Hobbyists and college classes want to learn robotics on a real arm, not a simulation. They need a six-servo desktop robot arm kit: five powered arm axes and a powered claw, built by the user with hand tools. It picks up small things such as blocks, tubes and cups, turns them and sets them down elsewhere on the bench. It works in short spells in a dry room. Holding a load at full reach lasts only seconds.

Users burn out servos, so every servo must be of the standard hobby size, replaceable from any model shop. The user supplies the controller and power, and expects every lead to end beside the foot. The foot may be screwed to the bench.

The maker is a small metalwork firm. It has presses, a toolroom, laser cutting, folding, milling and turning, and regular suppliers of castings, mouldings, printed parts, coatings, fasteners, bearings and electrical parts.

| Item | Target or limit |
|---|---|
| Volume | 2,000 a year |
| Payload at full reach | 100 g, for seconds |
| Reach, shoulder axis to shut fingertips | at least 330 mm |
| Travel of each arm axis | at least 160° |
| Opening between fingertips | at least 160 mm |
| Foot, without leads | within 100 × 100 mm |
| Mass, without controller | at most 1.0 kg |
| Supply | 6 V; 18 W with all axes running unloaded |
| Servos | standard case, 40 × 20 mm; 25-tooth output |
| Leads | six three-way plugs, 2.54 mm pitch, all at the foot |

The designer's answer:

**1. The level arm sets the loads**

The worst case is the arm stretched level with 100 g at the tips. I estimate 65 g for the upper arm, 125 g for the forearm, 150 g for the wrist and 200 g for the claw. About the shoulder that gives 9.81 × (0.065 × 0.052 + 0.125 × 0.134 + 0.150 × 0.223 + 0.200 × 0.293 + 0.100 × 0.372) = 1.465 N m.

| Axis | Needs | Servo stall | Share |
|---|---|---|---|
| Yaw | 0.36 N m swings the level arm 90° in about 0.9 s | 1.08 N m | 33 % |
| Shoulder | 1.465 N m | 2.6 N m | 56 % |
| Elbow | 0.85 N m, by the same sum about the elbow | 1.08 N m | 79 % |
| Wrist pitch | 0.37 N m, by the same sum about the wrist | 1.08 N m | 34 % |
| Wrist roll | 0.09 N m, load 90 mm off axis | 1.08 N m | 8 % |

A hobby servo bears about a third of its stall torque for good. Shoulder, elbow and wrist pitch exceed that at full stretch, which the brief allows for seconds.

**2. A servo at every joint, and a stronger one at the shoulder**

The alternative is to put the elbow and wrist-pitch servos in the base and drive them by rods. That takes only 0.055 × 9.81 × (0.104 + 0.203) = 0.17 N m off the shoulder. The remaining 1.30 N m still stalls a 1.08 N m servo, and rods make 160° of travel hard to reach. So each servo sits at its joint.

The shoulder gets a 65 g, 2.6 N m servo with the same case and spline. The other five are ordinary 55 g metal-gear units.

**3. Forked joints spare the servo's output bearings**

A link hung on the horn alone would put its weight 26 mm to one side. At the shoulder that is 6.3 N × 26 mm = 0.16 N m of tilt on the output shaft. Yaw, shoulder, elbow and wrist pitch therefore have a fork: one leg on the horn, the other on a flanged 3 × 8 × 4 bearing in line with it.

The bearing stands on a 3 mm standoff pressed into the servo bracket. It has 0.5 mm of end play, so the horn alone places the fork along the axis.

The roll joint has no fork. The claw hangs on its horn, and loads the servo's bearings with 9.81 × (0.200 × 0.033 + 0.100 × 0.112) = 0.17 N m, as much as the fork spares the shoulder. Unless the servo's maker rates them for it, this joint needs a second bearing.

**4. Few bracket shapes, one hole pattern**

Every bracket carries the horn's own pattern, four M3 holes on a 14 mm circle, so any bracket bolts to any other.

- **Foot:** two channel beams web to web cover 90 × 84 mm. A third on top at the rear carries the yaw servo. The level arm tips the foot with about 1.25 N m about its front edge, against less than 0.2 N m from the foot and turret's own weight. It must be screwed down, through the patterns in the lower flanges.
- **Upper arm:** two U brackets, 52 mm from pivot to web, bolted back to back give 104 mm. A single long link would need a tool of its own.
- **Forearm:** servo bracket, L bracket and a fourth U give 99 mm.
- **Wrist:** two servo brackets back to back, a quarter turn apart.

The sheet is 2 mm aluminium 5052-H32, which folds to a 2 mm inside radius. If the horn leg alone takes the shoulder's stall, its section through the holes sees 2,600 N mm / 150 mm³ = 17 MPa. Bending flatwise is harder on it. The level arm tilts the turret with 1.465 + 6.3 × 0.0105 = 1.53 N m; if the fork takes all of that, its upper leg sees 1,530 / 14.5 = 106 MPa. At the shoulder's stall it would see about 180 MPa, close to the yield of 193 MPa. The fork's share and the fatigue at its holes must be worked out before release; the turret's U may need thicker sheet. The L bracket sees 1,080 / 14.5 = 74 MPa at the elbow's stall.

**5. A claw that opens wide from a narrow wrist**

Parallel jaws on a slide would need at least 160 mm of rail across the wrist. Swinging jaws need only a 63 mm wide frame. Each turns 75°, which opens the tips to about 180 mm.

One servo drives one jaw. Toothed sectors of module 2 turn the other jaw, on 28 mm centres. At the tips the stalled servo gives 1.08 / (2 × 0.086) = 6.3 N, and about 2 N for good. Holding 100 g between two faces at a friction of 0.3 takes 1.6 N.

Each jaw has four serrated layers spread over 59 mm, so a block cannot easily twist in the grip. Bent cross plates tie the driven front to the rear plates, which need no teeth.

**6. Holding the gear centres on a plastic servo**

The servo's ears are plastic and their pitch varies. Four brass pillars with spigots carry it. The two beside the output sit in reamed holes, as does the idle jaw's bush. The two far pillars sit in slots and follow the ears.

Clearances between the gear centres, with those of the horn and its screws, add up to about 0.28 mm. That changes the tooth gap by 2 × 0.28 × tan 20° = 0.20 mm, which leaves 0.10 mm of the 0.3 mm of backlash cut into the teeth. The scatter of teeth, holes and servo output must still be added up; if it takes more, the teeth must be cut thinner.

The rear jaws float along plain sleeves and take up the scatter of frame and cross plates.

**7. Leads that survive 180° joints**

The leads of wrist and claw are too short to reach the foot. Three 450 mm extensions run down the far side of the upper arm and hang in a bight behind the turret. A 100 mm extension serves the elbow.

Two spiral wraps bundle the leads, and five cable ties through spare holes take the pull. Every span over a joint is longer than its travel needs. The least slack is at wrist pitch and wrist roll, with 10 mm to spare at each.

**8. How the pieces are made at 2,000 arms a year**

- **Progressive die:** servo brackets (10,000 a year), long U (8,000) and base beams (6,000). Holes too near a bend are drilled afterwards, and the U's pivot holes are reamed in line.
- **Laser, then brake:** L bracket, claw frame and cross plates, in 5052-H32.
- **Laser, flat:** claw plates, jaws and fingers, in 6061-T6, which is harder at the teeth and needs no bending.
- **Lathe:** bush, sleeves and pillars, in brass C360.
- **Finish:** aluminium and brass are tumbled; only the claw's aluminium is anodised.
- **Bought:** servos, horns, bearings, standoffs, spacers, screws, leads, wraps and ties.

**9. Order of assembly and service**

1. Bolt the two lower beams together. Build the yaw joint on the upper beam while its idler can be reached, then bolt that beam on top.
2. Fit the shoulder bracket with the yaw horn's screws, then its servo, then the upper arm.
3. At each fork, fit horn and idler first and tighten the servo's ear screws last, to 0.15 N m, so that the servo finds its own line.
4. Add forearm and wrist as finished groups.
5. Screw the claw frame to the roll horn before the claw servo covers those screws.
6. Tighten the far pillars with the servo held on the spigots as a gauge, since the idle jaw then hides their screws.
7. Add the idle front jaw, the claw servo, the driven front jaw, the rear plate with its jaws, the cross plates and the leads.

An arm servo comes out once its fork is off, and the roll servo once the claw is off. For the yaw servo, the upper beam is unbolted first, to reach the idler, and the shoulder servo taken out, since it hides the yaw horn's screws. The claw servo leaves to the rear, after the cross plates, rear plate, driven jaw and horn.

**10. Check against the brief**

| Target | Verdict |
|---|---|
| 100 g at full reach | To be tested: static torque suffices for seconds, but the elbow is at 79 % of stall |
| Reach 330 mm | Met: 104 + 99 + 82 + 87 = 372 mm |
| Travel 160° | Met: 180° on all five axes; the controller must set the limits |
| Opening 160 mm | Met: about 180 mm |
| Foot 100 × 100 mm | Met: 90 × 88 mm, since the upper beam overhangs the rear by 4 mm |
| Mass 1.0 kg | Met: about 880 g, estimated |
| 6 V, 18 W unloaded | Not shown: 6 × 0.5 A × 6 V = 18 W leaves no margin, and the 0.5 A is assumed. Both servo types must be measured, and one that draws more replaced |
| Standard servos | Met: all six share one case and spline |
| Plugs at the foot | Met: all six |
| Hand tools | Met if the maker presses in the four standoffs: the rest is screwed, plugged, wound or tied |
| 2,000 a year | Met by the processes above; not costed |

Trade-offs, the first and last still open:

- There are no brakes, so the arm sinks without power. The buyer must be asked whether a rule to park it first will do, or the arm needs springs.
- The servos are unsealed and the joints uncovered, which suits a dry room only.
- All six servos stalled draw 5 × 2.5 + 3.2 = 15.7 A. The user needs a 20 A supply with a stop switch and a fuse in each way.
- The roll servo carries the claw without a second bearing.

design.py (build123d, millimetres) builds the pieces and their assembly, and ends with product, the parts list, where each made piece names the folder of its shop programs. Its other words: bodies: what moves as one, the first standing still; joins: how the copies of a body hold; joints: a tree, each at 0 in the pose drawn; flexible: thin and springy; couples: gears, screws, belts and cables; cables: drawn only; order: each copy with the way it comes from, and how far; show: about six seconds of the product at work; stands: false if it is held, hung or bolted down; mounted: what a wall, door or bench holds; yearly: how many are made in a year; spec: the ratings, loads, sizes and flows of such a product; drives: what moves each axis; tools: tool points with their payload. Part 1 of 2:

FILE: design.py
"""Six-servo desktop arm of bent aluminium sheet, with a wide geared claw."""

import math

from build123d import *


# ---------------------------------------------------------------- sizes

# Sheet, and the hole pattern that all brackets share with the standard 25T disc horn
SHEET = 2
BEND_R = 2
BEND = BEND_R + SHEET
M3, M3_PITCH = 3, 0.5
M3_CLEAR = 3.2
HORN_CIRCLE = 14
PATTERN_BORE = 7.6
PATTERN_R = HORN_CIRCLE / 2
CROSS = [(PATTERN_R, 0), (0, PATTERN_R), (-PATTERN_R, 0), (0, -PATTERN_R)]
PAIR_X, PAIR_Y = CROSS[::2], CROSS[1::2]

# Standard 55 g servo; heights from the underside of its ears
SERVO_L, SERVO_W = 40.4, 19.7
SERVO_DOWN, SERVO_UP = 26.6, 10
SERVO_OFFSET = 10.5  # output axis from the middle of the case
SERVO_END = SERVO_L / 2 - SERVO_OFFSET
SERVO_SEAMS = (-3, -22.6)
SERVO_SHOULDER, SERVO_SLOPE = 6, 5.5  # the gear cover falls to this height at the long end
EAR_SPAN, EAR_W, EAR_T = 53.6, 18.6, 2.5
EAR_PITCH_L, EAR_PITCH_W, EAR_HOLE = 48.6, 10, 4.4
EAR_HOLES = [(x * EAR_PITCH_L / 2 - SERVO_OFFSET, y * EAR_PITCH_W / 2) for x in (1, -1) for y in (1, -1)]
COLLAR_TOP = 12
LEAD_Z, GROMMET_L = -20.4, 3
SPLINE_D, SPLINE_ROOT, SPLINE_TEETH = 5.9, 5.3, 25  # standard 25T servo spline
SPLINE_BOTTOM, SPLINE_TOP, SPLINE_TAP = 9, 16.3, 6

# Standard 25T disc horn, bought with the servos
HORN_D, HORN_DISC, HORN_HUB, HORN_H = 20, 3, 9, 6
HORN_TOP = 18.5
HORN_BORE_D, HORN_BORE = 5.4, SPLINE_TOP - HORN_TOP + HORN_H
HORN_SPLINE_L, HORN_PLAY, HORN_CHAMFER = 3.4, 0.06, 0.3  # its socket fits the standard 25T servo spline

# Flanged idler bearing F693ZZ
BEARING_D, BEARING_W, FLANGE_D, FLANGE_T, INNER_RING_D = 8, 4, 9.5, 0.9, 4.6
# It stands on a self-clinching standoff in the bracket's lip, which bears on the inner ring alone
STANDOFF_D, STANDOFF_L = 4.2, 3  # the lip's two centre holes take it, and are wider than the rest
IDLER_END_PLAY = 0.5  # between flange and fork: the horn alone places the fork along the axis
IDLER_GAP = STANDOFF_L - SHEET + BEARING_W - FLANGE_T - IDLER_END_PLAY - SHEET

# Base beam
BEAM_L, BEAM_FLANGE, BEAM_CORNER = 90, 42, 5
BEAM_WEB = 29.3
BEAM_PITCH, BEAM_ROW = 34, 31
BEAM_SPARE_PITCH, BEAM_SPARE_ROW = 28, 36.5

# Long U bracket
U_SPAN, U_W, U_REACH = 56, 25, 52
U_LEG_HOLES = (18.5, 35.5)  # from the pivot
U_WEB_PITCH = 36  # spare holes in the web

# Servo bracket; heights from the outside of its lip
BRACKET_W, BRACKET_H, BRACKET_DEPTH, BRACKET_CORNER = 58, 37, 25.5, 3
LIP_W, WING_FROM = 42, 8
EAR_TOP = U_SPAN - 2 * SHEET - IDLER_GAP - HORN_TOP
EAR_INSIDE, EAR_CORNER, RELIEF_W = 20.5, 3.5, 2.2
SERVO_LINE = 14.5  # servo's middle from the outside of the back plate
LOW_PATTERN, HIGH_PATTERN = 14, 24.5  # under the servo
BRACKET_HOLE, SPARE_PATTERN = 4, 18.5
SEAT_HOLE = 3.4  # in the ears
LIP_SIDE = U_SPAN / 2 - SHEET - IDLER_GAP  # outside of the lip from the middle of the U round it

# L bracket
L_LONG, L_SHORT = 26, 15  # the two patterns from the outer corner

# Claw frame and its two plates; "along" is measured from the jaw pivots toward the tips
PIVOT_PITCH, PIVOT_DROP = 28, 24.5
SPACER_L, SPACER_AF = 10, 4.7
PILLAR_D, PILLAR_L = 7, 10  # under the claw's servo; wider than the spacers, to seat its plastic ears
SPIGOT_D, SPIGOT_L, SPIGOT_HOLE = 4.25, 1.5, 4.3  # on the pillars and the idle jaw's bush: they set the centres of the gears
PILLAR_SLOT_L, PILLAR_SLOT_W = 5.4, 4.5  # the far pillars follow the pitch of the servo's ears
FRAME_W, FRAME_WAIST, FRAME_WAIST_L, FRAME_SHOULDER = 51, 32, 15, 40
FRAME_HALF = 22  # outside of the tabs from the roll axis
TAB_W, TAB_L, TAB_PITCH, TAB_HOLE = 11.5, 12.5, 39.5, 7.5
PLATE_W, PLATE_TOP, PLATE_KNEE, PLATE_BOTTOM = 63, -21.5, -8, 11.5
PLATE_LUGS, PLATE_NOTCH, PLATE_NOTCH_TO, PLATE_CORNER = 49, 27, -14, 2
PLATE_WINDOW = 19  # clears the horn's hub and the tips of its screws
PLATE_SPARE = [(-8, 27.5), (1, 27.5)]  # spare holes at the ends of the rear plate
JAW_INSIDE = FRAME_HALF - PILLAR_L - EAR_T + HORN_TOP
JAW_SHEET = 1.5

# Pivot bush of the idle jaw: the lock nut tightens on it, and leaves the jaw free in the plane of the driven gear
BUSH_D, BUSH_PIN, BUSH_END_PLAY, BUSH_CHAMFER = 7, 4.95, 0.15, 0.3
PIVOT_HOLE = 5
BUSH_SHOULDER = JAW_INSIDE - FRAME_HALF - SHEET - BUSH_END_PLAY
BUSH_L = BUSH_SHOULDER + JAW_SHEET + 2 * BUSH_END_PLAY

# Pivot sleeves: the rear jaws float along them, and take up the scatter of servo, frame and cross plates
SLEEVE_D, SLEEVE_END_PLAY = 4.8, 1.2
SLEEVE_L = JAW_INSIDE - FRAME_HALF - SHEET + JAW_SHEET + SLEEVE_END_PLAY

# Jaw plates, about their pivot: x toward the tip, y toward the back of the jaw
MODULE, TEETH, PRESSURE_ANGLE, BACKLASH = 2, 14, 20, 0.3
TOOTH_TIP_R, HUB_R = 15.7, 11.5
FIRST_TOOTH, SECTOR_TEETH = 113, 7
JAW_SCREW, JAW_SCREW_PITCH, JAW_SLANT, JAW_EDGE = (30.5, 4.5), 12.5, -33, 4.8
JAW_NECK = (25, 10.5)
JAW_BACK = (0, 41.5)  # ends of the straight back, along the screw line
JAW_TIP = [(77.5, -37.5), (77.5, -41.5), (75, -43)]
GRIP_LINE = [(73.5, -41), (60, -21), (45, -13.5), (27, -13)]
SERRATIONS, SERRATION_DEPTH = 14, 1.6
JAW_THROAT = [(18, -11.5), (9, -10.5)]
JAW_WINDOW, JAW_WINDOW_D = (19, 2), 11
JAW_EYE, JAW_EYE_D, JAW_EYE_BOSS = (22.5, -11), 3.5, 8.5
JAW_CORNER = 0.6
HORN_CLOCK = 28  # the horn's holes from the jaw's x
FINGER_TAIL = [(23, -14.5), (21, -13), (19, -14.5), (16, -11), (20, -7.5), (41, -7)]
FINGER_SHOULDER = 20  # along the screw line

# Cross plate
CROSS_SHEET, CROSS_W, CROSS_FLANGE, CROSS_HOLE = 1.5, 19.5, 10.5, 5.8
CROSS_SLOT_L, CROSS_SLOT_W = 26, 4.5

# Leads, plugs and spiral wrap
WIRE_D, WIRE_PITCH = 1.3, 1.35
PLUG_L, PLUG_W, PLUG_T, PLUG_PITCH = 14, 7.8, 2.6, 2.54
PLUG_KEY, CONTACT_L = 0.5, 6
WRAP_D, WRAP_WALL, WRAP_PITCH, WRAP_GAP = 8.4, 0.7, 10, 0.5
LEAD_PITCH = 2  # three leads fill a wrap

# Sockets of the extension leads, which mate with the standard three-way servo plug
SOCKET_L, SOCKET_DEPTH, SOCKET_WALL, SOCKET_PLAY, PIN_W = 19, 9, 0.7, 0.1, 0.64

# Cable ties, each through a spare hole, round the edge of the sheet and round three leads
TIE_W, TIE_T, TIE_HEAD, BUNDLE_D = 2.5, 1, (5, 3.6, 4.7), 5.2
TIE_SEAT = math.sqrt(M3_CLEAR**2 - TIE_W**2) / 2  # the strap lies so far from the middle of its hole
ARM_TIE_REACH, BASE_TIE_REACH = U_W / 2, BEAM_FLANGE - BEAM_ROW  # from hole to edge

# Screws and nuts
PAN_D, PAN_H = 5.6, 2.4
BUTTON_D, BUTTON_H = 5.7, 1.65
CAP_D, CAP_H = 5.5, 3
NUT_AF, NUT_H, THIN_NUT_H, LOCK_NUT_H = 5.5, 2.4, 1.5, 4
WASHER_D, WASHER_T = 7, 0.5

YAW, UPPER_ARM_ANGLE, FOREARM_ANGLE, WRIST_ANGLE, ROLL, JAW_ANGLE = 0, 54, -26.2, -88.5, 9, 66.5
SERVO_TRAVEL, SHOULDER_LOW, JAW_TRAVEL, JAW_SHUT = 180, -15, 75, 20.5

UP = (Align.CENTER, Align.CENTER, Align.MIN)
DOWN = (Align.CENTER, Align.CENTER, Align.MAX)


# ---------------------------------------------------------------- shared sketches


def horn_pattern(bore=PATTERN_BORE):
    """A centre hole amid four holes for the screws of a horn."""
    with BuildSketch() as holes:
        Circle(bore / 2)
        with Locations(*CROSS):
            Circle(M3_CLEAR / 2)
    return holes.sketch


def bent_section(left, right, height, sheet=SHEET, radius=BEND_R, legs=(True, True)):
    """Section of a sheet that lies on y = 0 from left to right, and is bent up at one end or both."""
    with BuildSketch() as section:
        for inset, mode in ((0, Mode.ADD), (sheet, Mode.SUBTRACT)):
            x0, x1 = left + inset * legs[0], right - inset * legs[1]
            with BuildSketch(mode=mode) as block:
                Polygon((x0, inset), (x1, inset), (x1, height), (x0, height), align=None)
                corners = block.vertices().group_by(Axis.Y)[0].sort_by(Axis.X)
                fillet([corner for corner, leg in zip(corners, legs) if leg], radius + sheet - inset)
    return section.sketch


def spline_points(play=0):
    """Outline of the 25-tooth spline."""
    points = []
    for tooth in range(SPLINE_TEETH):
        for share, d in ((-0.4, SPLINE_ROOT), (-0.12, SPLINE_D), (0.12, SPLINE_D), (0.4, SPLINE_ROOT)):
            angle = 2 * math.pi * (tooth + share) / SPLINE_TEETH
            points.append(((d + play) / 2 * math.cos(angle), (d + play) / 2 * math.sin(angle)))
    return points


def short_edges(part, axis, height):
    """The edges along axis at the free ends of flanges of that height."""
    return part.edges().filter_by(axis).filter_by_position(Axis.Z, height - 0.01, height + 0.01)


# ---------------------------------------------------------------- arm brackets


def make_base_beam():
    """Web on z = 0, length along y."""
    rows = [(0, y) for y in (-BEAM_PITCH, 0, BEAM_PITCH)]
    with BuildPart() as beam:
        extrude(Plane.XZ * bent_section(-BEAM_WEB / 2, BEAM_WEB / 2, BEAM_FLANGE), BEAM_L / 2, both=True)
        fillet(short_edges(beam, Axis.X, BEAM_FLANGE), BEAM_CORNER)
        with BuildSketch():
            with Locations(*rows):
                add(horn_pattern())
        extrude(amount=SHEET, mode=Mode.SUBTRACT)
        with BuildSketch(Plane.YZ):
            with Locations(*[(y, BEAM_ROW) for _, y in rows]):
                add(horn_pattern())
            with Locations((-BEAM_SPARE_PITCH / 2, BEAM_SPARE_ROW), (BEAM_SPARE_PITCH / 2, BEAM_SPARE_ROW)):
                Circle(M3_CLEAR / 2)
        extrude(amount=BEAM_WEB, both=True, mode=Mode.SUBTRACT)
    return beam.part


def make_long_u():
    """Web on z = 0, pivot along x. Either pivot hole takes the idler bearing."""
    with BuildPart() as bracket:
        extrude(Plane.XZ * bent_section(-U_SPAN / 2, U_SPAN / 2, U_REACH), U_W / 2, both=True)
        with BuildSketch(Plane.YZ.offset(-U_SPAN / 2), Plane.YZ.offset(U_SPAN / 2 - SHEET)):
            with Locations((0, U_REACH)):
                Circle(U_W / 2)
        extrude(amount=SHEET)
        with BuildSketch(Plane.YZ):
            with Locations((0, U_REACH)):
                add(horn_pattern(BEARING_D))
            with Locations(*[(0, U_REACH - d) for d in U_LEG_HOLES]):
                Circle(M3_CLEAR / 2)
        extrude(amount=U_SPAN, both=True, mode=Mode.SUBTRACT)
        with BuildSketch():
            add(horn_pattern())
            with GridLocations(U_WEB_PITCH, 0, 2, 1):
                Circle(M3_CLEAR / 2)
        extrude(amount=SHEET, mode=Mode.SUBTRACT)
    return bracket.part


def make_servo_bracket():
    """Back plate on z = 0, lip at y = 0; the servo's shaft points along +y, at either end."""
    ear_w, ear_bend = BRACKET_W / 2 - EAR_INSIDE, EAR_TOP - BEND
    tongue = EAR_INSIDE - RELIEF_W
    with BuildPart() as bracket:
        # back plate: two wings, and a tongue between the reliefs of the ears
        with BuildSketch() as plate:
            Polygon((0, BEND), (LIP_W / 2, BEND), (LIP_W / 2, WING_FROM), (BRACKET_W / 2, WING_FROM), (BRACKET_W / 2, ear_bend),
                    (tongue, ear_bend), (tongue, BRACKET_H), (0, BRACKET_H), align=None)
            for corner, radius in (((BRACKET_W / 2, WING_FROM), BRACKET_CORNER), ((tongue, BRACKET_H), BRACKET_CORNER), ((LIP_W / 2, WING_FROM), SHEET / 2)):
                fillet(plate.vertices().sort_by_distance((*corner, 0))[0], radius)
            with Locations((tongue + RELIEF_W / 2, ear_bend)):
                Circle(RELIEF_W / 2, mode=Mode.SUBTRACT)
            mirror(about=Plane.YZ)
        extrude(amount=SHEET)
        # lip and ears
        extrude(Plane.YZ * bent_section(0, WING_FROM, BRACKET_DEPTH, legs=(True, False)), LIP_W / 2, both=True)
        for x in (-BRACKET_W / 2, EAR_INSIDE):
            extrude(Plane.YZ.offset(x) * bent_section(HIGH_PATTERN, EAR_TOP, BRACKET_DEPTH, legs=(False, True)), ear_w, dir=(1, 0, 0))
        fillet(short_edges(bracket, Axis.Y, BRACKET_DEPTH).group_by(Axis.Y)[0], BRACKET_CORNER)
        fillet(short_edges(bracket, Axis.Y, BRACKET_DEPTH).group_by(Axis.Y)[-1], EAR_CORNER)
        # three horn patterns and four spare holes in the back plate
        with BuildSketch():
            with Locations((0, LOW_PATTERN), (-SERVO_OFFSET, HIGH_PATTERN), (SERVO_OFFSET, HIGH_PATTERN)):
                add(horn_pattern())
            with Locations((0, SPARE_PATTERN)):
                with GridLocations(EAR_PITCH_L, EAR_PITCH_W, 2, 2):
                    Circle(BRACKET_HOLE / 2)
        extrude(amount=SHEET, mode=Mode.SUBTRACT)
        # in the lip, a cross of holes round each place of the idler's standoff
        with BuildSketch(Plane.XZ):
            with Locations((-SERVO_OFFSET, SERVO_LINE), (SERVO_OFFSET, SERVO_LINE)):
                add(horn_pattern(STANDOFF_D))
        extrude(amount=-SHEET, mode=Mode.SUBTRACT)
        # seat of a standard servo
        with BuildSketch(Plane.XZ.offset(-EAR_TOP)):
            with Locations((0, SERVO_LINE)):
                with GridLocations(EAR_PITCH_L, EAR_PITCH_W, 2, 2):
                    Circle(SEAT_HOLE / 2)
        extrude(amount=SHEET, mode=Mode.SUBTRACT)
    return bracket.part


def make_l_bracket():
    """Long leg on z = 0 along +x, short leg at x = 0."""
    with BuildPart() as bracket:
        extrude(Plane.XZ * bent_section(0, L_LONG, L_SHORT, legs=(True, False)), U_W / 2, both=True)
        for plane, centre in ((Plane.XY, (L_LONG, 0)), (Plane.YZ, (0, L_SHORT))):
            with BuildSketch(plane):
                with Locations(centre):
                    Circle(U_W / 2)
                if plane == Plane.YZ:
                    split(bisect_by=Plane.XZ.offset(-L_SHORT), keep=Keep.BOTTOM)
            extrude(amount=SHEET)
            with BuildSketch(plane):
                with Locations(centre):
                    add(horn_pattern())
            extrude(amount=SHEET, mode=Mode.SUBTRACT)
    return bracket.part


# ---------------------------------------------------------------- claw


def make_claw_frame():
    """On the roll horn at z = 0; x across the jaws, y from plate to plate."""
    tab_bend, tab_from = FRAME_HALF - BEND, FRAME_W / 2 - TAB_W
    relief = tab_from - SHEET
    with BuildPart() as frame:
        with BuildSketch() as top:
            Polygon((0, 0), (FRAME_WAIST / 2, 0), (FRAME_WAIST / 2, FRAME_WAIST_L / 2), (FRAME_SHOULDER / 2, FRAME_WAIST_L / 2), (FRAME_W / 2, tab_bend - SHEET / 2),
                    (FRAME_W / 2, tab_bend), (relief, tab_bend), (relief, FRAME_HALF - SHEET), (0, FRAME_HALF - SHEET), align=None)
            fillet(top.vertices().filter_by_position(Axis.Y, FRAME_WAIST_L / 2, FRAME_WAIST_L / 2), SHEET / 2)
            with Locations((relief + SHEET / 2, tab_bend)):
                Circle(SHEET / 2, mode=Mode.SUBTRACT)
            mirror(about=Plane.YZ)
            mirror(about=Plane.XZ)
            add(horn_pattern(), mode=Mode.SUBTRACT)
        extrude(amount=SHEET)
        for x in (-FRAME_W / 2, tab_from):
            for ends, legs in (((-FRAME_HALF, SHEET / 2 - tab_bend), (True, False)), ((tab_bend - SHEET / 2, FRAME_HALF), (False, True))):
                extrude(Plane.YZ.offset(x) * bent_section(*ends, TAB_L, legs=legs), TAB_W, dir=(1, 0, 0))
        fillet(short_edges(frame, Axis.Y, TAB_L), PLATE_CORNER)
        with BuildSketch(Plane.XZ):
            with Locations((-TAB_PITCH / 2, TAB_HOLE), (TAB_PITCH / 2, TAB_HOLE)):
                Circle(M3_CLEAR / 2)
        extrude(amount=FRAME_HALF, both=True, mode=Mode.SUBTRACT)
    return frame.part


def claw_plate_outline():
    """Outline of both frame plates, with the holes for the frame's tabs; x along the claw."""
    half = [(PLATE_NOTCH_TO, PLATE_NOTCH / 2), (PLATE_TOP, PLATE_NOTCH / 2), (PLATE_TOP, PLATE_LUGS / 2), (PLATE_KNEE, PLATE_W / 2), (PLATE_BOTTOM, PLATE_W / 2)]
    with BuildSketch() as outline:
        Polygon(*[(x, -y) for x, y in half], *half[::-1], align=None)
        fillet(outline.vertices(), PLATE_CORNER)
        with Locations((TAB_HOLE - PIVOT_DROP, 0)):
            with GridLocations(0, TAB_PITCH, 1, 2):
                Circle(M3_CLEAR / 2, mode=Mode.SUBTRACT)
    return outline.sketch


PILLARS = [(y, -PIVOT_PITCH / 2 - x) for x, y in EAR_HOLES]
SPIGOT_SEATS = [(0, PIVOT_PITCH / 2), *PILLARS[:2]]  # the idle jaw's bush, and the two pillars beside the servo's output


def make_claw_servo_plate():
    with BuildPart() as plate:
        extrude(claw_plate_outline(), SHEET, dir=(0, 0, 1))
        with Locations((0, -PIVOT_PITCH / 2)):
            Hole(PLATE_WINDOW / 2)
        with Locations(*SPIGOT_SEATS):
            Hole(SPIGOT_HOLE / 2)
        with BuildSketch():
            with Locations(*PILLARS[2:]):
                SlotOverall(PILLAR_SLOT_L, PILLAR_SLOT_W, rotation=90)
        extrude(amount=SHEET, mode=Mode.SUBTRACT)
    return plate.part


def make_claw_rear_plate():
    with BuildPart() as plate:
        extrude(claw_plate_outline(), SHEET, dir=(0, 0, 1))
        with Locations(*[(x, side * y) for x, y in [(0, PIVOT_PITCH / 2), *PLATE_SPARE] for side in (1, -1)]):
            Hole(M3_CLEAR / 2)
    return plate.part


SCREW_LINE = Pos(*JAW_SCREW) * Rot(0, 0, JAW_SLANT)


def on_screw_line(along, off=0):
    point = (SCREW_LINE * Pos(along, off)).position
    return point.X, point.Y


JAW_SCREWS = [on_screw_line(k * JAW_SCREW_PITCH) for k in range(4)]


def serrated_tip():
    """Corners from the end of the jaw's back, round its tip and along its serrated edge."""
    edge = Wire([Edge.make_line(*GRIP_LINE[:2]), Edge.make_three_point_arc(*GRIP_LINE[1:])])
    points = [on_screw_line(JAW_BACK[1], JAW_EDGE), *JAW_TIP]
    for k in range(2 * SERRATIONS + 1):
        share = k / (2 * SERRATIONS)
        point = edge @ share + (edge % share).rotate(Axis.Z, 90) * SERRATION_DEPTH * (k % 2)
        points.append((point.X, point.Y))
    return points


def jaw_outline():
    """A full jaw with a plain hub, its window, its eye and its four screw holes."""
    corners = [(0, HUB_R), JAW_NECK, on_screw_line(JAW_BACK[0], JAW_EDGE), *serrated_tip(), *JAW_THROAT, (0, -HUB_R)]
    with BuildSketch() as outline:
        Polygon(*corners[::-1], align=None)
        fillet([v for v in outline.vertices() if v.X > GRIP_LINE[-1][0] + 1], JAW_CORNER)
        Circle(HUB_R)
        with Locations(JAW_EYE):
            Circle(JAW_EYE_BOSS / 2)
            Circle(JAW_EYE_D / 2, mode=Mode.SUBTRACT)
        with Locations(JAW_WINDOW):
            Circle(JAW_WINDOW_D / 2, mode=Mode.SUBTRACT)
        with Locations(*JAW_SCREWS):
            Circle(M3_CLEAR / 2, mode=Mode.SUBTRACT)
    return outline.sketch


def gear_sector(first, count):
    """Involute teeth for the hub, the first at that angle."""
    pitch_r, alpha = MODULE * TEETH / 2, math.radians(PRESSURE_ANGLE)
    base_r = pitch_r * math.cos(alpha)

    def flank(r, side):
        roll = math.acos(min(base_r / r, 1))
        angle = (math.pi * MODULE - BACKLASH) / (4 * pitch_r) + math.tan(alpha) - alpha - math.tan(roll) + roll
        return r * math.cos(angle), side * r * math.sin(angle)

    with BuildSketch() as tooth:
        with BuildLine():
            for side in (1, -1):
                Line(flank(HUB_R - 1, side), flank(base_r, side))
                ThreePointArc(flank(base_r, side), flank(pitch_r, side), flank(TOOTH_TIP_R, side))
            Line(flank(TOOTH_TIP_R, 1), flank(TOOTH_TIP_R, -1))
            Line(flank(HUB_R - 1, 1), flank(HUB_R - 1, -1))
        make_face()
    with BuildSketch() as sector:
        with PolarLocations(0, count, first, count * 360 / TEETH):
            add(tooth.sketch)
    return sector.sketch


def make_driven_jaw():
    with BuildPart() as jaw:
        with BuildSketch():
            add(jaw_outline())
            add(gear_sector(FIRST_TOOTH, SECTOR_TEETH))
            add(horn_pattern(), rotation=HORN_CLOCK, mode=Mode.SUBTRACT)
        extrude(amount=JAW_SHEET)
    return jaw.part


def make_idle_jaw():
    with BuildPart() as jaw:
        with BuildSketch():
            add(jaw_outline())
            add(gear_sector(FIRST_TOOTH - 180 / TEETH, SECTOR_TEETH))
        extrude(amount=JAW_SHEET)
        Hole(PIVOT_HOLE / 2)
    return jaw.part


def make_rear_jaw():
    # It has no teeth, since the front plates keep the jaws in step
    with BuildPart() as jaw:
        extrude(jaw_outline(), JAW_SHEET, dir=(0, 0, 1))
        Hole(PIVOT_HOLE / 2)
    return jaw.part


def make_finger():
    """The inner layer of a jaw; its tail passes under the cross plate."""
    corners = [on_screw_line(FINGER_SHOULDER, JAW_EDGE), *serrated_tip(), *FINGER_TAIL]
    with BuildPart() as finger:
        with BuildSketch() as outline:
            Polygon(*corners[::-1], align=None)
            fillet(outline.vertices(), JAW_CORNER)
        extrude(amount=JAW_SHEET)
        with Locations(*JAW_SCREWS[2:]):
            Hole(M3_CLEAR / 2)
    return finger.part


def make_cross_plate():
    """Web on z = 0, length along x."""
    with BuildPart() as plate:
        extrude(Plane.XZ * bent_section(-JAW_INSIDE, JAW_INSIDE, CROSS_FLANGE, CROSS_SHEET, CROSS_SHEET), CROSS_W / 2, both=True)
        fillet(short_edges(plate, Axis.X, CROSS_FLANGE), PLATE_CORNER)
        with BuildSketch():
            SlotOverall(CROSS_SLOT_L, CROSS_SLOT_W)
        extrude(amount=CROSS_SHEET, mode=Mode.SUBTRACT)
        with BuildSketch(Plane.YZ):
            with Locations((-JAW_SCREW_PITCH / 2, CROSS_HOLE), (JAW_SCREW_PITCH / 2, CROSS_HOLE)):
                Circle(M3_CLEAR / 2)
        extrude(amount=JAW_INSIDE, both=True, mode=Mode.SUBTRACT)
    return plate.part


def end_rims(part):
    """The outer edges of the two ends of a solid turned piece."""
    rims = part.edges().filter_by(GeomType.CIRCLE).sort_by(Axis.Z)
    return [rims[0], rims[-1]]


def make_pivot_bush():
    """Seat on z = 0, the spigot below it and the journal above."""
    with BuildPart() as bush:
        Cylinder(BUSH_D / 2, BUSH_SHOULDER, align=UP)
        Cylinder(BUSH_PIN / 2, BUSH_L, align=UP)
        Cylinder(SPIGOT_D / 2, SPIGOT_L, align=DOWN)
        chamfer(end_rims(bush), BUSH_CHAMFER)
        Hole(M3_CLEAR / 2)
    return bush.part


def make_pivot_sleeve():
    with BuildPart() as sleeve:
        Cylinder(SLEEVE_D / 2, SLEEVE_L, align=UP)
        chamfer(end_rims(sleeve), BUSH_CHAMFER)
        Hole(M3_CLEAR / 2)
    return sleeve.part


def make_servo_pillar():
    """One seat on z = 0. Both ends are alike: a spigot enters the plate, or the 4.4 hole of a standard servo's ear."""
    with BuildPart() as pillar:
        Cylinder(PILLAR_D / 2, PILLAR_L, align=UP)
        with Locations((0, 0, PILLAR_L / 2)):
            Cylinder(SPIGOT_D / 2, PILLAR_L + 2 * SPIGOT_L)
        chamfer(end_rims(pillar), BUSH_CHAMFER)
        Hole(M3 / 2)
    return pillar.part


# ---------------------------------------------------------------- bought units


def make_servo_case():
    """Ears' underside on z = 0, output on the z axis, long end toward -x."""
    far = SERVO_END - SERVO_L
    middle = (-SERVO_OFFSET, 0)
    with BuildPart() as case:
        with BuildSketch(Plane.XY.offset(-SERVO_DOWN)):
            with Locations(middle):
                RectangleRounded(SERVO_L, SERVO_W, 1.5)
        extrude(amount=SERVO_DOWN + SERVO_UP)
        chamfer(case.edges().group_by(Axis.Z)[0] + case.edges().group_by(Axis.Z)[-1], 0.6)
        # the gear cover falls away over the motor
        with BuildSketch(Plane.XZ):
            Polygon((far, SERVO_SHOULDER), (far + SERVO_SLOPE - 2, SERVO_SHOULDER + 1), (far + SERVO_SLOPE, SERVO_UP), (far, SERVO_UP), align=None)
        extrude(amount=SERVO_W, both=True, mode=Mode.SUBTRACT)
        # seams of the three mouldings
        with BuildSketch(*[Plane.XY.offset(z) for z in SERVO_SEAMS]):
            with Locations(middle):
                Rectangle(SERVO_L + 1, SERVO_W + 1)
                RectangleRounded(SERVO_L - 0.5, SERVO_W - 0.5, 1.25, mode=Mode.SUBTRACT)
        extrude(amount=0.25, mode=Mode.SUBTRACT)
        # slotted ears and their ribs
        with BuildSketch():
            with Locations(middle):
                RectangleRounded(EAR_SPAN, EAR_W, 1.2)
                with GridLocations(EAR_SPAN, EAR_PITCH_W, 2, 2):
                    Rectangle(EAR_HOLE, 2.4, mode=Mode.SUBTRACT)
            with Locations(*EAR_HOLES):
                Circle(EAR_HOLE / 2, mode=Mode.SUBTRACT)
        extrude(amount=EAR_T)
        with BuildSketch(Plane.XZ):
            with Locations((-SERVO_OFFSET, EAR_T)):
                Trapezoid(EAR_SPAN - 2, 1.8, 18, align=(Align.CENTER, Align.MIN))
        extrude(amount=0.7, both=True)
        # collar of the output bearing, boss of the gear pin, and the label's recess
        with Locations((0, 0, SERVO_UP)):
            Cone(SERVO_END - 1, SERVO_END - 3, COLLAR_TOP - SERVO_UP, align=UP)
        with Locations((-SERVO_END + 1, 0, SERVO_UP)):
            Cylinder(3.5, 1, align=UP)
        with Locations((far + SERVO_SLOPE + 6.5, 0, SERVO_UP)):
            Box(11, SERVO_W - 3, 0.2, align=DOWN, mode=Mode.SUBTRACT)
        with Locations((0, 0, SPLINE_BOTTOM)):
            Cylinder(SPLINE_D / 2 + 0.05, COLLAR_TOP, align=UP, mode=Mode.SUBTRACT)
        # four case screws, sunk in the underside
        with Locations((-SERVO_OFFSET, 0, -SERVO_DOWN)):
            with GridLocations(SERVO_L - 6, SERVO_W - 6, 2, 2):
                Cylinder(2.1, 2, align=UP, mode=Mode.SUBTRACT)
                with Locations((0, 0, 0.5)):
                    Cylinder(1.7, 1.5, align=UP)
                    Box(2.2, 0.5, 0.8, align=UP, mode=Mode.SUBTRACT)
                    Box(0.5, 2.2, 0.8, align=UP, mode=Mode.SUBTRACT)
        # grommet of the lead
        with Locations((SERVO_END + GROMMET_L / 2, 0, LEAD_Z)):
            Box(GROMMET_L, 6.5, 3.5)
    return case.part


def make_servo_output():
    with BuildPart() as output:
        with Locations((0, 0, SPLINE_BOTTOM)):
            Cylinder(SPLINE_D / 2, COLLAR_TOP - SPLINE_BOTTOM, align=UP)
            Cylinder(SPLINE_ROOT / 2 - 0.05, SPLINE_TOP - SPLINE_BOTTOM, align=UP)
        with BuildSketch(Plane.XY.offset(COLLAR_TOP)):
            Polygon(*spline_points(), align=None)
        extrude(amount=SPLINE_TOP - COLLAR_TOP - 0.6)
        with Locations((0, 0, SPLINE_TOP)):
            Cylinder(M3 / 2, SPLINE_TAP, align=DOWN, mode=Mode.SUBTRACT)
    return output.part


def make_disc_horn():
    """Hub on z = 0, the disc's face on top."""
    with BuildPart() as horn:
        with BuildSketch(Plane.XZ) as profile:
            Polygon((0, 0), (HORN_HUB / 2, 0), (HORN_HUB / 2, HORN_H - HORN_DISC), (HORN_D / 2, HORN_H - HORN_DISC), (HORN_D / 2, HORN_H), (0, HORN_H), align=None)
            chamfer([v for v in profile.vertices() if v.X > HORN_HUB or (v.X > 0 and v.Y < HORN_CHAMFER)], HORN_CHAMFER)
        revolve(axis=Axis.Z)
        Cylinder(HORN_BORE_D / 2, HORN_BORE, align=UP, mode=Mode.SUBTRACT)
        Cone(HORN_BORE_D / 2 + 2 * HORN_CHAMFER, HORN_BORE_D / 2, 2 * HORN_CHAMFER, align=UP, mode=Mode.SUBTRACT)
        with BuildSketch():
            Polygon(*spline_points(HORN_PLAY), align=None)
        extrude(amount=HORN_SPLINE_L, mode=Mode.SUBTRACT)
        Hole(M3_CLEAR / 2)
        with Locations(*CROSS):
            Hole(M3 / 2)
    return horn.part


def make_bearing_inner():
    with BuildPart() as ring:
        Cylinder(INNER_RING_D / 2, BEARING_W, align=UP)
        Hole(M3 / 2)
    return ring.part


def make_bearing_outer():
    """With its two shields; the flange is on top."""
    bore, shield, recess, edge = INNER_RING_D / 2 + 0.02, BEARING_D / 2 - 0.7, 0.3, 0.15
    with BuildPart() as ring:
        with BuildSketch(Plane.XZ):
            Polygon((bore, recess), (shield, recess), (shield, 0), (BEARING_D / 2 - edge, 0), (BEARING_D / 2, edge), (BEARING_D / 2, BEARING_W - FLANGE_T),
                    (FLANGE_D / 2, BEARING_W - FLANGE_T), (FLANGE_D / 2, BEARING_W), (shield, BEARING_W), (shield, BEARING_W - recess), (bore, BEARING_W - recess), align=None)
        revolve(axis=Axis.Z)
    return ring.part


def make_plug():
    """Three contacts at 2.54 mm; the wires enter at z = 0, and two cut corners key it."""
    with BuildPart() as plug:
        Box(PLUG_W, PLUG_T, PLUG_L, align=UP)
        chamfer(plug.edges().filter_by(Axis.Z).group_by(Axis.Y)[0], PLUG_KEY)
        with GridLocations(PLUG_PITCH, 0, 3, 1):
            with Locations((0, 0, PLUG_L)):
                Box(0.9, 0.9, CONTACT_L, align=DOWN, mode=Mode.SUBTRACT)
            with Locations((0, PLUG_T / 2, PLUG_L * 0.6)):
                Box(1.6, 0.8, 3.5, mode=Mode.SUBTRACT)
    return plug.part


def make_socket():
    """The plug's end seats on z = 0, in a keyed shroud with three pins; the wires leave on top."""
    with BuildPart() as socket:
        with BuildSketch(Plane.XY.offset(-SOCKET_DEPTH)):
            RectangleRounded(PLUG_W + 2 * (SOCKET_PLAY + SOCKET_WALL), PLUG_T + 2 * (SOCKET_PLAY + SOCKET_WALL), SOCKET_WALL / 2)
        extrude(amount=SOCKET_L)
        with BuildSketch() as room:
            Rectangle(PLUG_W + 2 * SOCKET_PLAY, PLUG_T + 2 * SOCKET_PLAY)
            chamfer(room.vertices().group_by(Axis.Y)[0], PLUG_KEY)
        extrude(amount=-SOCKET_DEPTH, mode=Mode.SUBTRACT)
        with GridLocations(PLUG_PITCH, 0, 3, 1):
            Box(PIN_W, PIN_W, CONTACT_L - 0.5, align=DOWN)
    return socket.part


def bundle_centre(reach):
    return (TIE_SEAT + reach) / 2, BUNDLE_D / 2


def make_tie(reach):
    """The sheet lies under y = 0, from its hole at the origin to its edge at x = reach; the leads run along z."""
    middle, r = bundle_centre(reach)
    slope = 2 * math.atan2(r, middle - TIE_SEAT)  # at which the strap rises from the sheet to the leads
    left, right = ((middle + side * r * math.sin(slope), r + r * math.cos(slope)) for side in (-1, 1))
    with BuildSketch() as held:
        with BuildLine():
            Polyline(left, (TIE_SEAT, 0), (TIE_SEAT, -SHEET), (reach, -SHEET), (reach, 0), right)
            ThreePointArc(right, (middle, BUNDLE_D), left)
        make_face()
    with BuildPart() as tie:
        with BuildSketch():
            offset(held.sketch, TIE_T)
            add(held.sketch, mode=Mode.SUBTRACT)
        extrude(amount=TIE_W / 2, both=True)
        with Locations((middle, BUNDLE_D + TIE_T / 4 + TIE_HEAD[1] / 2)):
            Box(*TIE_HEAD)
        fillet(tie.faces().sort_by(Axis.Y)[-1].edges(), TIE_T / 2)
    return tie.part


def spiral_wrap(points):
    """A strip wound round the line through points."""
    line = Edge.make_spline([Vector(p) for p in points])
    strip, per_turn = WRAP_PITCH - WRAP_GAP, 10
    count = round((line.length - strip) / WRAP_PITCH * per_turn)
    sections, out = [], Vector(0, 0, 1)
    for k in range(count + 1):
        start = k * WRAP_PITCH / per_turn
        stations = [min((start + strip * share) / line.length, 1) for share in (0, 0.5, 1)]
        along = line % stations[1]
        out = (out - along * out.dot(along)).normalized().rotate(Axis((0, 0, 0), along), 360 / per_turn)
        plane = Plane(line @ stations[1], along, along.cross(out))
        outer, inner = ([(line @ s).project_to_plane(plane) + out * r for s in stations] for r in (WRAP_D / 2, WRAP_D / 2 - WRAP_WALL))
        sections.append(Wire([Edge.make_spline(outer), Edge.make_line(outer[2], inner[2]), Edge.make_spline(inner[::-1]), Edge.make_line(inner[0], outer[0])]))
    return Solid.make_loft(sections)


FOREARM_WRAP = [(88, -35.5, 7), (78, -35, 12.5), (68, -32, 16.5), (58.5, -26, 18), (50.5, -17, 17.5), (44.5, -6, 16), (42.3, 2, 12.5)]
BASE_WRAP = [(-26, -34, 67), (-32, -24, 68.5), (-35, -12, 68.5), (-34.5, 2, 66.5), (-31.5, 16, 62.5)]


def make_forearm_wrap():
    with BuildPart() as wrap:
        add(spiral_wrap(FOREARM_WRAP))
    return wrap.part


def make_base_wrap():
    with BuildPart() as wrap:
        add(spiral_wrap(BASE_WRAP))
    return wrap.part


# ---------------------------------------------------------------- standard parts


def make_pan_screw(length):
    with BuildPart() as screw:
        Cylinder(PAN_D / 2, PAN_H, align=UP)
        fillet(screw.edges().sort_by(Axis.Z)[-1], 1.3)
        Cylinder(M3 / 2, length, align=DOWN)
        with Locations((0, 0, PAN_H)):
            Box(3, 0.7, 1.4, align=DOWN, mode=Mode.SUBTRACT)
            Box(0.7, 3, 1.4, align=DOWN, mode=Mode.SUBTRACT)
    return screw.part


def make_button_screw(length):
    with BuildPart() as screw:
        with BuildSketch(Plane.XZ):
            with BuildLine():
                Polyline((1.2, BUTTON_H), (0, BUTTON_H), (0, -length), (M3 / 2, -length), (M3 / 2, 0), (BUTTON_D / 2, 0), (BUTTON_D / 2, 0.3))
                RadiusArc((BUTTON_D / 2, 0.3), (1.2, BUTTON_H), -3)
            make_face()
        revolve(axis=Axis.Z)
        with BuildSketch(Plane.XY.offset(BUTTON_H)):
            RegularPolygon(1, 6, major_radius=False)
        extrude(amount=-1.1, mode=Mode.SUBTRACT)
    return screw.part


def make_cap_screw(length):
    with BuildPart() as screw:
        Cylinder(CAP_D / 2, CAP_H, align=UP)
        chamfer(screw.edges().sort_by(Axis.Z)[-1], 0.3)
        Cylinder(M3 / 2, length, align=DOWN)
        with BuildSketch(Plane.XY.offset(CAP_H)):
            RegularPolygon(1.25, 6, major_radius=False)
        extrude(amount=-1.6, mode=Mode.SUBTRACT)
    return screw.part


def make_hexagon(height, across=NUT_AF, collar=0):
    """A nut or a spacer; a lock nut has a collar."""
    with BuildPart() as nut:
        Cylinder(0.59 * across, height, align=UP)
        chamfer(nut.edges().filter_by(GeomType.CIRCLE), 0.4)
        with BuildSketch():
            RegularPolygon(across / 2, 6, major_radius=False)
        extrude(amount=height, mode=Mode.INTERSECT)
        if collar:
            Cylinder(across / 2 - 0.15, height + collar, align=UP)
            fillet(nut.edges().sort_by(Axis.Z)[-1], 0.5)
        Hole(M3 / 2)
    return nut.part


def make_washer(outer, bore, thickness):
    with BuildPart() as washer:
        Cylinder(outer / 2, thickness, align=UP)
        Hole(bore / 2)
    return washer.part


# ---------------------------------------------------------------- the skeleton

X, Y, Z = Vector(1, 0, 0), Vector(0, 1, 0), Vector(0, 0, 1)
FLIP = Rot(180, 0, 0)


def facing(origin, x_dir, z_dir):
    return Plane(origin, x_dir, z_dir).location


def point(frame, *xyz):
    return [round(v, 3) for v in (frame * Pos(*xyz)).position]


def way(frame, *xyz):
    return [round(v, 5) for v in (frame * Pos(*xyz)).position - frame.position]


# Each link's frame lies on its axis, with x along the link and y toward the far side.
BASE = Pos(BEAM_ROW - BEAM_WEB / 2 - SERVO_LINE, SERVO_OFFSET, 0)
YAW_LIP = BEAM_WEB + BEAM_ROW - LOW_PATTERN
TURRET = Pos(0, 0, YAW_LIP - IDLER_GAP - SHEET + U_SPAN) * Rot(0, 0, YAW)
SHOULDER = TURRET * Pos(SERVO_OFFSET, LOW_PATTERN - LIP_SIDE, SERVO_LINE)
UPPER_ARM = SHOULDER * Rot(0, -UPPER_ARM_ANGLE, 0)
FOREARM = UPPER_ARM * Pos(2 * U_REACH, 0, 0) * Rot(0, UPPER_ARM_ANGLE - FOREARM_ANGLE, 0)
L_CORNER = FOREARM * Pos(2 * SERVO_OFFSET + L_LONG, LIP_SIDE - HIGH_PATTERN, -SERVO_LINE - SHEET)
FORK = L_CORNER * Pos(U_REACH, 0, L_SHORT)
WRIST = FORK * Rot(0, FOREARM_ANGLE - WRIST_ANGLE, 0)

# The five servo brackets, and the seats of their servos
YAW_BRACKET = facing((-SERVO_LINE, SERVO_OFFSET, YAW_LIP), Y, X)
SHOULDER_BRACKET = TURRET * facing((0, LOW_PATTERN, 0), -X, Z)
ELBOW_BRACKET = FOREARM * facing((SERVO_OFFSET, LIP_SIDE, -SERVO_LINE), -X, Z)
PITCH_BRACKET = WRIST * facing((SERVO_OFFSET, -LIP_SIDE, SERVO_LINE), -X, -Z)
ROLL_BRACKET = WRIST * facing((2 * SERVO_OFFSET - LOW_PATTERN, HIGH_PATTERN - LIP_SIDE, SERVO_LINE), -Y, Z)


def seat(bracket, side):
    return bracket * facing((side * SERVO_OFFSET, EAR_TOP, SERVO_LINE), X * side, Y)


YAW_SERVO, SHOULDER_SERVO = seat(YAW_BRACKET, -1), seat(SHOULDER_BRACKET, -1)
ELBOW_SERVO, PITCH_SERVO, ROLL_SERVO = seat(ELBOW_BRACKET, 1), seat(PITCH_BRACKET, 1), seat(ROLL_BRACKET, 1)

# The claw's frame lies between the pivots: x toward the tips, y to the rear, z toward the idle jaw.
CLAW = ROLL_SERVO * facing((0, 0, HORN_TOP + PIVOT_DROP), Z, -Y) * Rot(ROLL, 0, 0)
CLAW_SERVO = CLAW * facing((0, HORN_TOP - JAW_INSIDE, -PIVOT_PITCH / 2), -Z, -Y)
DRIVEN_JAW = CLAW * facing((0, 0, -PIVOT_PITCH / 2), X, Y) * Rot(0, 0, JAW_ANGLE)
IDLE_JAW = CLAW * facing((0, 0, PIVOT_PITCH / 2), X, -Y) * Rot(0, 0, JAW_ANGLE)


# ---------------------------------------------------------------- the copies, in the order of assembly

PLACES, BODIES, SERVOS, JOINS = {}, {}, [], []
CLEAR, NEAR = 130, 40  # far enough to be outside a group, or outside one link


def copies(piece, body, *places):
    """Enters copies of a piece on a body, and gives their names."""
    known = PLACES.setdefault(piece, [])
    names = [f"{piece}-{len(known) + k + 1}" for k in range(len(places))]
    known.extend(places)
    BODIES.setdefault(body, []).extend(names)
    return names


def put(names, frame, *moves):
    """A step of assembly; the moves lead from the place outward, in the axes of frame."""
    return {"put": names, "path": [way(frame, *move) for move in moves]}


def group(name, steps, frame, *moves):
    return [{"group": name, "steps": steps}, put(["@" + name], frame, *moves)]


def screwed(screw, body, face, holes, out=((0, 0, CLEAR),)):
    """Screws whose heads bear on z = 0 of face."""
    return [put(copies(screw, body, *[face * Pos(*hole) for hole in holes]), face, *out)]


def bolted(screw, body, face, holes, grip, nut="Nut", out=((0, 0, CLEAR),), nut_out=((0, 0, -CLEAR),)):
    """The same, with nuts behind the grip."""
    nuts = [face * Pos(*hole, -grip) * FLIP for hole in holes]
    return screwed(screw, body, face, holes, out) + [put(copies(nut, body, *nuts), face, *nut_out)]


def servo_unit(at, body, horn, moved, kind="Servo"):
    """Case and output of a servo; the output is clocked with its horn."""
    SERVOS.append(copies(f"{kind} case", body, at) + copies(f"{kind} output", moved, horn * Pos(0, 0, -HORN_TOP)))
    return SERVOS[-1]


def horn_on(horn, moved):
    return [put(copies("Disc horn", moved, horn * Pos(0, 0, -HORN_H)), horn, (0, 0, CLEAR))]


def horn_screws(horn, moved, screw="Pan screw M3x6", holes=CROSS, grip=SHEET, centre="Pan screw M3x6"):
    """The centre screw, through the bracket's bore, and the screws that hold the bracket."""
    out = ((0, 0, NEAR),)
    return screwed(centre, moved, horn, [(0, 0)], out) + screwed(screw, moved, horn * Pos(0, 0, grip), holes, out)


def arm_servo(at, body, horn, moved, side, kind="Servo"):
    """A servo in its bracket, with ear screws, nuts and horn."""
    steps = [put(servo_unit(at, body, horn, moved, kind), at, (0, -side * CLEAR, 0))]
    for row in (EAR_HOLES[::2], EAR_HOLES[1::2])[::side]:  # the row at the back plate first; beside the L bracket its nut is held with pliers
        steps += bolted("Pan screw M3x10", body, at * Pos(0, 0, EAR_T), row, EAR_T + SHEET, nut_out=((0, 0, -8), (0, -side * CLEAR, 0)))
    return steps + horn_on(horn, moved)


def lip_under(servo):
    """The inside of a bracket's lip, on the axis of its servo; z points away from the servo."""
    return servo * Pos(0, 0, SHEET - EAR_TOP) * FLIP


def clinched_bracket(place, servo, body):
    """A servo bracket, with the idler's standoff pressed into its lip from inside."""
    bracket, standoff = copies("Servo bracket", body, place), copies("Idler standoff", body, lip_under(servo))
    JOINS.append([*standoff, *bracket, "press"])
    return [{"put": bracket}, put(standoff, servo, (0, 0, CLEAR))]


def idler(at, body, fork):
    """The bearing goes through the fork onto the standoff, and one screw holds it."""
    ring = lip_under(at) * Pos(0, 0, STANDOFF_L)
    steps = [put(copies("Idler inner ring", body, ring) + copies("Idler outer ring", fork, ring), ring, (0, 0, CLEAR))]
    return steps + screwed("Pan screw M3x8", body, ring * Pos(0, 0, BEARING_W), [(0, 0)])


def pivot(face, bush):
    """Bush and screw of a jaw's pivot, on the outside of a frame plate."""
    screw = screwed("Pan screw M3x14", "claw", face * Pos(0, 0, -SHEET) * FLIP, [(0, 0)])
    return screw + [put(copies(bush, "claw", face), face, (0, 0, CLEAR))]


def pivot_nut(face, length):
    top = face * Pos(0, 0, length)
    return [put(copies("Washer", "claw", top), top, (0, 0, CLEAR)), put(copies("Lock nut", "claw", top * Pos(0, 0, WASHER_T)), top, (0, 0, CLEAR))]


def jaw_side(plate, body, jaw, side):
    """An outer plate of a jaw, with its finger on two spacers."""
    def level(depth):
        return jaw * Pos(0, 0, side * depth)

    def flat(piece, depth):
        return copies(piece, body, level(depth + JAW_SHEET / 2) * Pos(0, 0, -JAW_SHEET / 2))

    def screws(depth, sense):
        places = [level(depth) * Pos(*hole) * Rot(90 - 90 * sense, 0, 0) for hole in JAW_SCREWS[2:]]
        return put(copies("Black screw M3x6", body, *places), jaw, (0, 0, sense * CLEAR))

    finger = JAW_INSIDE - SPACER_L - JAW_SHEET
    spacers = [level(JAW_INSIDE - SPACER_L / 2) * Pos(*hole, -SPACER_L / 2) * Rot(0, 0, JAW_SLANT) for hole in JAW_SCREWS[2:]]
    return [put(flat(plate, JAW_INSIDE), jaw, (0, 0, side * CLEAR)), put(copies("Spacer", body, *spacers), jaw, (0, 0, -side * CLEAR)), screws(JAW_INSIDE + JAW_SHEET, side),
            put(flat("Finger", finger), jaw, (0, 0, -side * CLEAR)), screws(finger, -side)]


def cross_plate(body, jaw):
    """Ties the two sides of a jaw."""
    line = jaw * SCREW_LINE
    steps = [put(copies("Cross plate", body, line * facing((JAW_SCREW_PITCH / 2, CROSS_HOLE, 0), Z, -Y)), line, (0, NEAR, 0))]
    for side in (1, -1):
        face = line * facing((0, 0, side * (JAW_INSIDE + JAW_SHEET)), X, Z * side)
        steps += bolted("Black screw M3x6", body, face, [(0, 0), (JAW_SCREW_PITCH, 0)], JAW_SHEET + CROSS_SHEET, nut_out=((0, 0, -5), (0, -side * 9, 0)))
    return steps


# The face of each horn, clocked to the link that it drives
HORN_FACE = U_SPAN / 2 - SHEET
YAW_HORN = TURRET * Pos(0, 0, -SHEET)
SHOULDER_HORN = UPPER_ARM * facing((0, -HORN_FACE, 0), X, -Y)
ELBOW_HORN = UPPER_ARM * facing((2 * U_REACH, -HORN_FACE, 0), X, -Y)
PITCH_HORN = FORK * facing((0, HORN_FACE, 0), X, Y)
ROLL_HORN = CLAW * facing((-PIVOT_DROP, 0, 0), Z, X)
CLAW_HORN = DRIVEN_JAW * Pos(0, 0, -JAW_INSIDE) * Rot(0, 0, HORN_CLOCK) * FLIP
END_PAIRS = [(x, y + end * BEAM_PITCH) for x, y in PAIR_X for end in (1, -1)]

# Foot: two beams web to web
FRONT_BEAM, REAR_BEAM = (BASE * facing((0, 0, BEAM_WEB / 2), Z * -side, X * side) for side in (1, -1))
ORDER = [{"put": copies("Base beam", "base", FRONT_BEAM)}, put(copies("Base beam", "base", REAR_BEAM), BASE, (-CLEAR, 0, 0))]
ORDER += bolted("Pan screw M3x8", "base", REAR_BEAM * Pos(0, 0, SHEET), [(0, y + end * BEAM_PITCH) for _, y in PAIR_Y for end in (1, -1)], 2 * SHEET)

# Yaw: the upper beam, its servo and the turret's U are built aside, where the idler can be reached
UPPER_BEAM = BASE * Pos(-BEAM_ROW, 0, BEAM_WEB)
steps = clinched_bracket(YAW_BRACKET, YAW_SERVO, "base") + [put(copies("Base beam", "base", UPPER_BEAM), BASE, (-CLEAR, 0, 0))]
steps += bolted("Button screw M3x8", "base", YAW_BRACKET * Pos(0, LOW_PATTERN, SHEET), CROSS, 2 * SHEET, nut_out=((0, 0, -8), (0, CLEAR, 0)))
steps += arm_servo(YAW_SERVO, "base", YAW_HORN, "turret", -1)
steps += [put(copies("Long U", "turret", TURRET * facing((U_REACH, 0, -U_SPAN / 2), Z, -X)), TURRET, (CLEAR, 0, 0))]
steps += idler(YAW_SERVO, "base", "turret")
ORDER += group("yaw", steps, BASE, (0, 0, CLEAR))
ORDER += bolted("Pan screw M3x8", "base", UPPER_BEAM * Pos(0, 0, SHEET), END_PAIRS, 2 * SHEET, nut_out=((0, 0, -8), (-CLEAR, 0, 0)))

# Shoulder: its bracket shares the yaw horn's screws
ORDER += group("shoulder bracket", clinched_bracket(SHOULDER_BRACKET, SHOULDER_SERVO, "turret"), TURRET, (0, 0, CLEAR))
ORDER += horn_screws(YAW_HORN, "turret", "Button screw M3x8", grip=2 * SHEET)
ORDER += arm_servo(SHOULDER_SERVO, "turret", SHOULDER_HORN, "upper arm", -1, "Shoulder servo")

# Upper arm: two long U web to web
LOWER_U, UPPER_U = (UPPER_ARM * facing((U_REACH, 0, 0), Y, X * side) for side in (-1, 1))
steps = [{"put": copies("Long U", "upper arm", LOWER_U)}, put(copies("Long U", "upper arm", UPPER_U), UPPER_ARM, (CLEAR, 0, 0))]
steps += bolted("Pan screw M3x8", "upper arm", UPPER_U * Pos(0, 0, SHEET), CROSS, 2 * SHEET)
ORDER += group("upper arm", steps, UPPER_ARM, (CLEAR, 0, 0))

ORDER += horn_screws(SHOULDER_HORN, "upper arm") + idler(SHOULDER_SERVO, "turret", "upper arm")

# Forearm: fork, L bracket and elbow servo
L_BRACKET = L_CORNER * Rot(0, 0, 180)
steps = [{"put": copies("L bracket", "forearm", L_BRACKET)}, put(copies("Long U", "forearm", FORK * facing((-U_REACH, 0, 0), Y, X)), FORK, (CLEAR, 0, 0))]
steps += bolted("Pan screw M3x8", "forearm", L_BRACKET * facing((SHEET, 0, L_SHORT), Y, X), CROSS, 2 * SHEET)
steps += group("elbow bracket", clinched_bracket(ELBOW_BRACKET, ELBOW_SERVO, "forearm"), FOREARM, (0, 0, CLEAR))
steps += bolted("Button screw M3x8", "forearm", ELBOW_BRACKET * Pos(-SERVO_OFFSET, HIGH_PATTERN, SHEET), CROSS, 2 * SHEET)
steps += arm_servo(ELBOW_SERVO, "forearm", ELBOW_HORN, "upper arm", 1)
ORDER += group("forearm", steps, UPPER_ARM, (CLEAR, 0, 0))
ORDER += horn_screws(ELBOW_HORN, "upper arm") + idler(ELBOW_SERVO, "forearm", "upper arm")

# Wrist: two brackets back to back, a quarter turn apart; only thin nuts fit under the servo
steps = clinched_bracket(PITCH_BRACKET, PITCH_SERVO, "wrist") + [put(copies("Servo bracket", "wrist", ROLL_BRACKET), WRIST, (0, 0, CLEAR))]
steps += bolted("Button screw M3x6", "wrist", ROLL_BRACKET * Pos(0, LOW_PATTERN, SHEET), CROSS, 2 * SHEET, nut="Thin nut")
steps += arm_servo(PITCH_SERVO, "wrist", PITCH_HORN, "forearm", 1) + arm_servo(ROLL_SERVO, "wrist", ROLL_HORN, "claw", 1)
ORDER += group("wrist", steps, FORK, (CLEAR, 0, 0))
ORDER += horn_screws(PITCH_HORN, "forearm") + idler(PITCH_SERVO, "wrist", "forearm")

# Claw: the frame goes on the roll horn first, since the claw's servo covers its screws
ORDER += [put(copies("Claw frame", "claw", ROLL_HORN), CLAW, (NEAR, 0, 0))]
ORDER += horn_screws(ROLL_HORN, "claw")
SERVO_PLATE = CLAW * facing((0, -FRAME_HALF, 0), X, -Y)
REAR_PLATE = CLAW * facing((0, FRAME_HALF, 0), X, Y)
FRONT_PIVOT = SERVO_PLATE * Pos(0, PIVOT_PITCH / 2, SHEET)
REAR_PIVOTS = [REAR_PLATE * Pos(0, side * PIVOT_PITCH / 2, SHEET) for side in (1, -1)]


def tab_screws(plate):
    """Two screws hold a plate on the frame's tabs; their nuts come from the sides."""
    return [step for side in (1, -1) for step in bolted("Black screw M3x8", "claw", plate * Pos(0, 0, SHEET), [(TAB_HOLE - PIVOT_DROP, side * TAB_PITCH / 2)], 2 * SHEET,
                                                        nut_out=((0, 0, -8), (0, side * NEAR, 0)))]


def on_washer(name, screw, face, *moves):
    """A screw of the claw that brings its washer with it; the washer bears on z = 0 of face."""
    steps = [{"put": copies(screw, "claw", face * Pos(0, 0, WASHER_T))}, put(copies("Washer", "claw", face), face, (0, 0, -NEAR))]
    return group(name, steps, face, *moves)


# Front of the claw: the idle jaw's pivot is tightened before the servo covers its head. That jaw covers the far pillars' screws,
# so they are drawn up first, to 0.6 N m, with the claw's own servo held on the four spigots as a gauge.
steps = [{"put": copies("Claw servo plate", "claw", SERVO_PLATE)}] + pivot(FRONT_PIVOT, "Pivot bush")
steps += [put(copies("Servo pillar", "claw", *[CLAW_SERVO * Pos(*hole, EAR_T) for hole in EAR_HOLES]), CLAW, (0, CLEAR, 0))]
steps += screwed("Black screw M3x6", "claw", SERVO_PLATE * Pos(0, 0, SHEET), PILLARS[:2])
for k, slot in enumerate(PILLARS[2:], 1):  # washers bridge the far pillars' slots, under pan heads that stay clear of the idle jaw
    steps += on_washer(f"pillar screw {k}", "Pan screw M3x6", SERVO_PLATE * Pos(*slot, SHEET), (0, 0, CLEAR))
ORDER += group("claw front", steps, CLAW, (0, -CLEAR, 0)) + tab_screws(SERVO_PLATE)
ORDER += group("idle front", jaw_side("Idle jaw", "idle jaw", IDLE_JAW, 1), CLAW, (0, -CLEAR, 0)) + pivot_nut(FRONT_PIVOT, BUSH_L)
ORDER += [put(servo_unit(CLAW_SERVO, "claw", CLAW_HORN, "driven jaw"), CLAW, (0, CLEAR, 0))]
for k, (x, y) in enumerate(EAR_HOLES, 1):  # each washer goes in on its screw, past the lead's grommet
    ORDER += on_washer(f"claw ear screw {k}", "Black screw M3x6", CLAW_SERVO * Pos(x, y) * FLIP, (0, 0, 10), (math.copysign(GROMMET_L, x), 0, 0), (0, 0, CLEAR))
ORDER += horn_on(CLAW_HORN, "driven jaw")
ORDER += group("driven front", jaw_side("Driven jaw", "driven jaw", DRIVEN_JAW, -1), CLAW, (0, -CLEAR, 0))
ORDER += horn_screws(CLAW_HORN, "driven jaw", "Black screw M3x6", PAIR_Y, JAW_SHEET, centre="Black screw M3x6")

# Rear of the claw: the plate takes both rear jaws aside; the cross plates then tie front and rear
steps = [{"put": copies("Claw rear plate", "claw", REAR_PLATE)}]
for body, jaw, side, face in (("driven jaw", DRIVEN_JAW, 1, REAR_PIVOTS[0]), ("idle jaw", IDLE_JAW, -1, REAR_PIVOTS[1])):
    steps += pivot(face, "Pivot sleeve") + group(f"{body} rear", jaw_side("Rear jaw", body, jaw, side), CLAW, (0, CLEAR, 0)) + pivot_nut(face, SLEEVE_L)
ORDER += group("claw rear", steps, CLAW, (0, CLEAR, 0)) + tab_screws(REAR_PLATE)
ORDER += cross_plate("driven jaw", DRIVEN_JAW) + cross_plate("idle jaw", IDLE_JAW)

# ---------------------------------------------------------------- leads

FRAMES = {"base": Location(), "turret": TURRET, "upper arm": UPPER_ARM, "forearm": FOREARM, "wrist": WRIST, "claw": CLAW}
CORES = ("#4a2a1c plastic", "#c42318 plastic", "#e8681c plastic")


def run(body, *points):
    return [(body, Vector(point(FRAMES[body], *p))) for p in points]


def headings(stations):
    points = [p for _, p in stations]
    return [((p - a).normalized() + (b - p).normalized()).normalized() for a, p, b in zip([points[0] * 2 - points[1], *points], points, [*points[1:], points[-1] * 2 - points[-2]])]


def carried(across, ahead, end=None):
    """The way a flat lead lies at each heading; it twists evenly so as to arrive along end."""
    lies = []
    for heading in ahead:
        across = (across - heading * across.dot(heading)).normalized()
        lies.append(across)
    twist = 0 if end is None else math.degrees(math.atan(across.cross(end).dot(ahead[-1]) / across.dot(end)))
    return [lie.rotate(Axis((0, 0, 0), heading), twist * k / (len(lies) - 1)) for k, (lie, heading) in enumerate(zip(lies, ahead))]


def bundle(lie, *runs):
    """The way that three leads share, with the pitch at which they lie on each other: each run is a pitch and its stations."""
    stations = [station for _, part in runs for station in part]
    ahead = headings(stations)
    pitches = [pitch for pitch, part in runs for _ in part]
    return [(body, p, h, across, pitch) for (body, p), h, across, pitch in zip(stations, ahead, carried(ahead[0].cross(lie), ahead), pitches)]


def tied(piece, body, sheet, frame, reach, sense):
    """Ties a bundle to a sheet, and gives its run through the tie."""
    JOINS.append([*copies(piece, body, frame), sheet, "tie"])
    return WIRE_PITCH, [(body, Vector(point(frame, *bundle_centre(reach), sense * k * TIE_W))) for k in (-1, 0, 1)]


def grommet(servo, body):
    return body, servo * Pos(SERVO_END + GROMMET_L, 0, LEAD_Z) * facing((0, 0, 0), Y, X), WIRE_PITCH
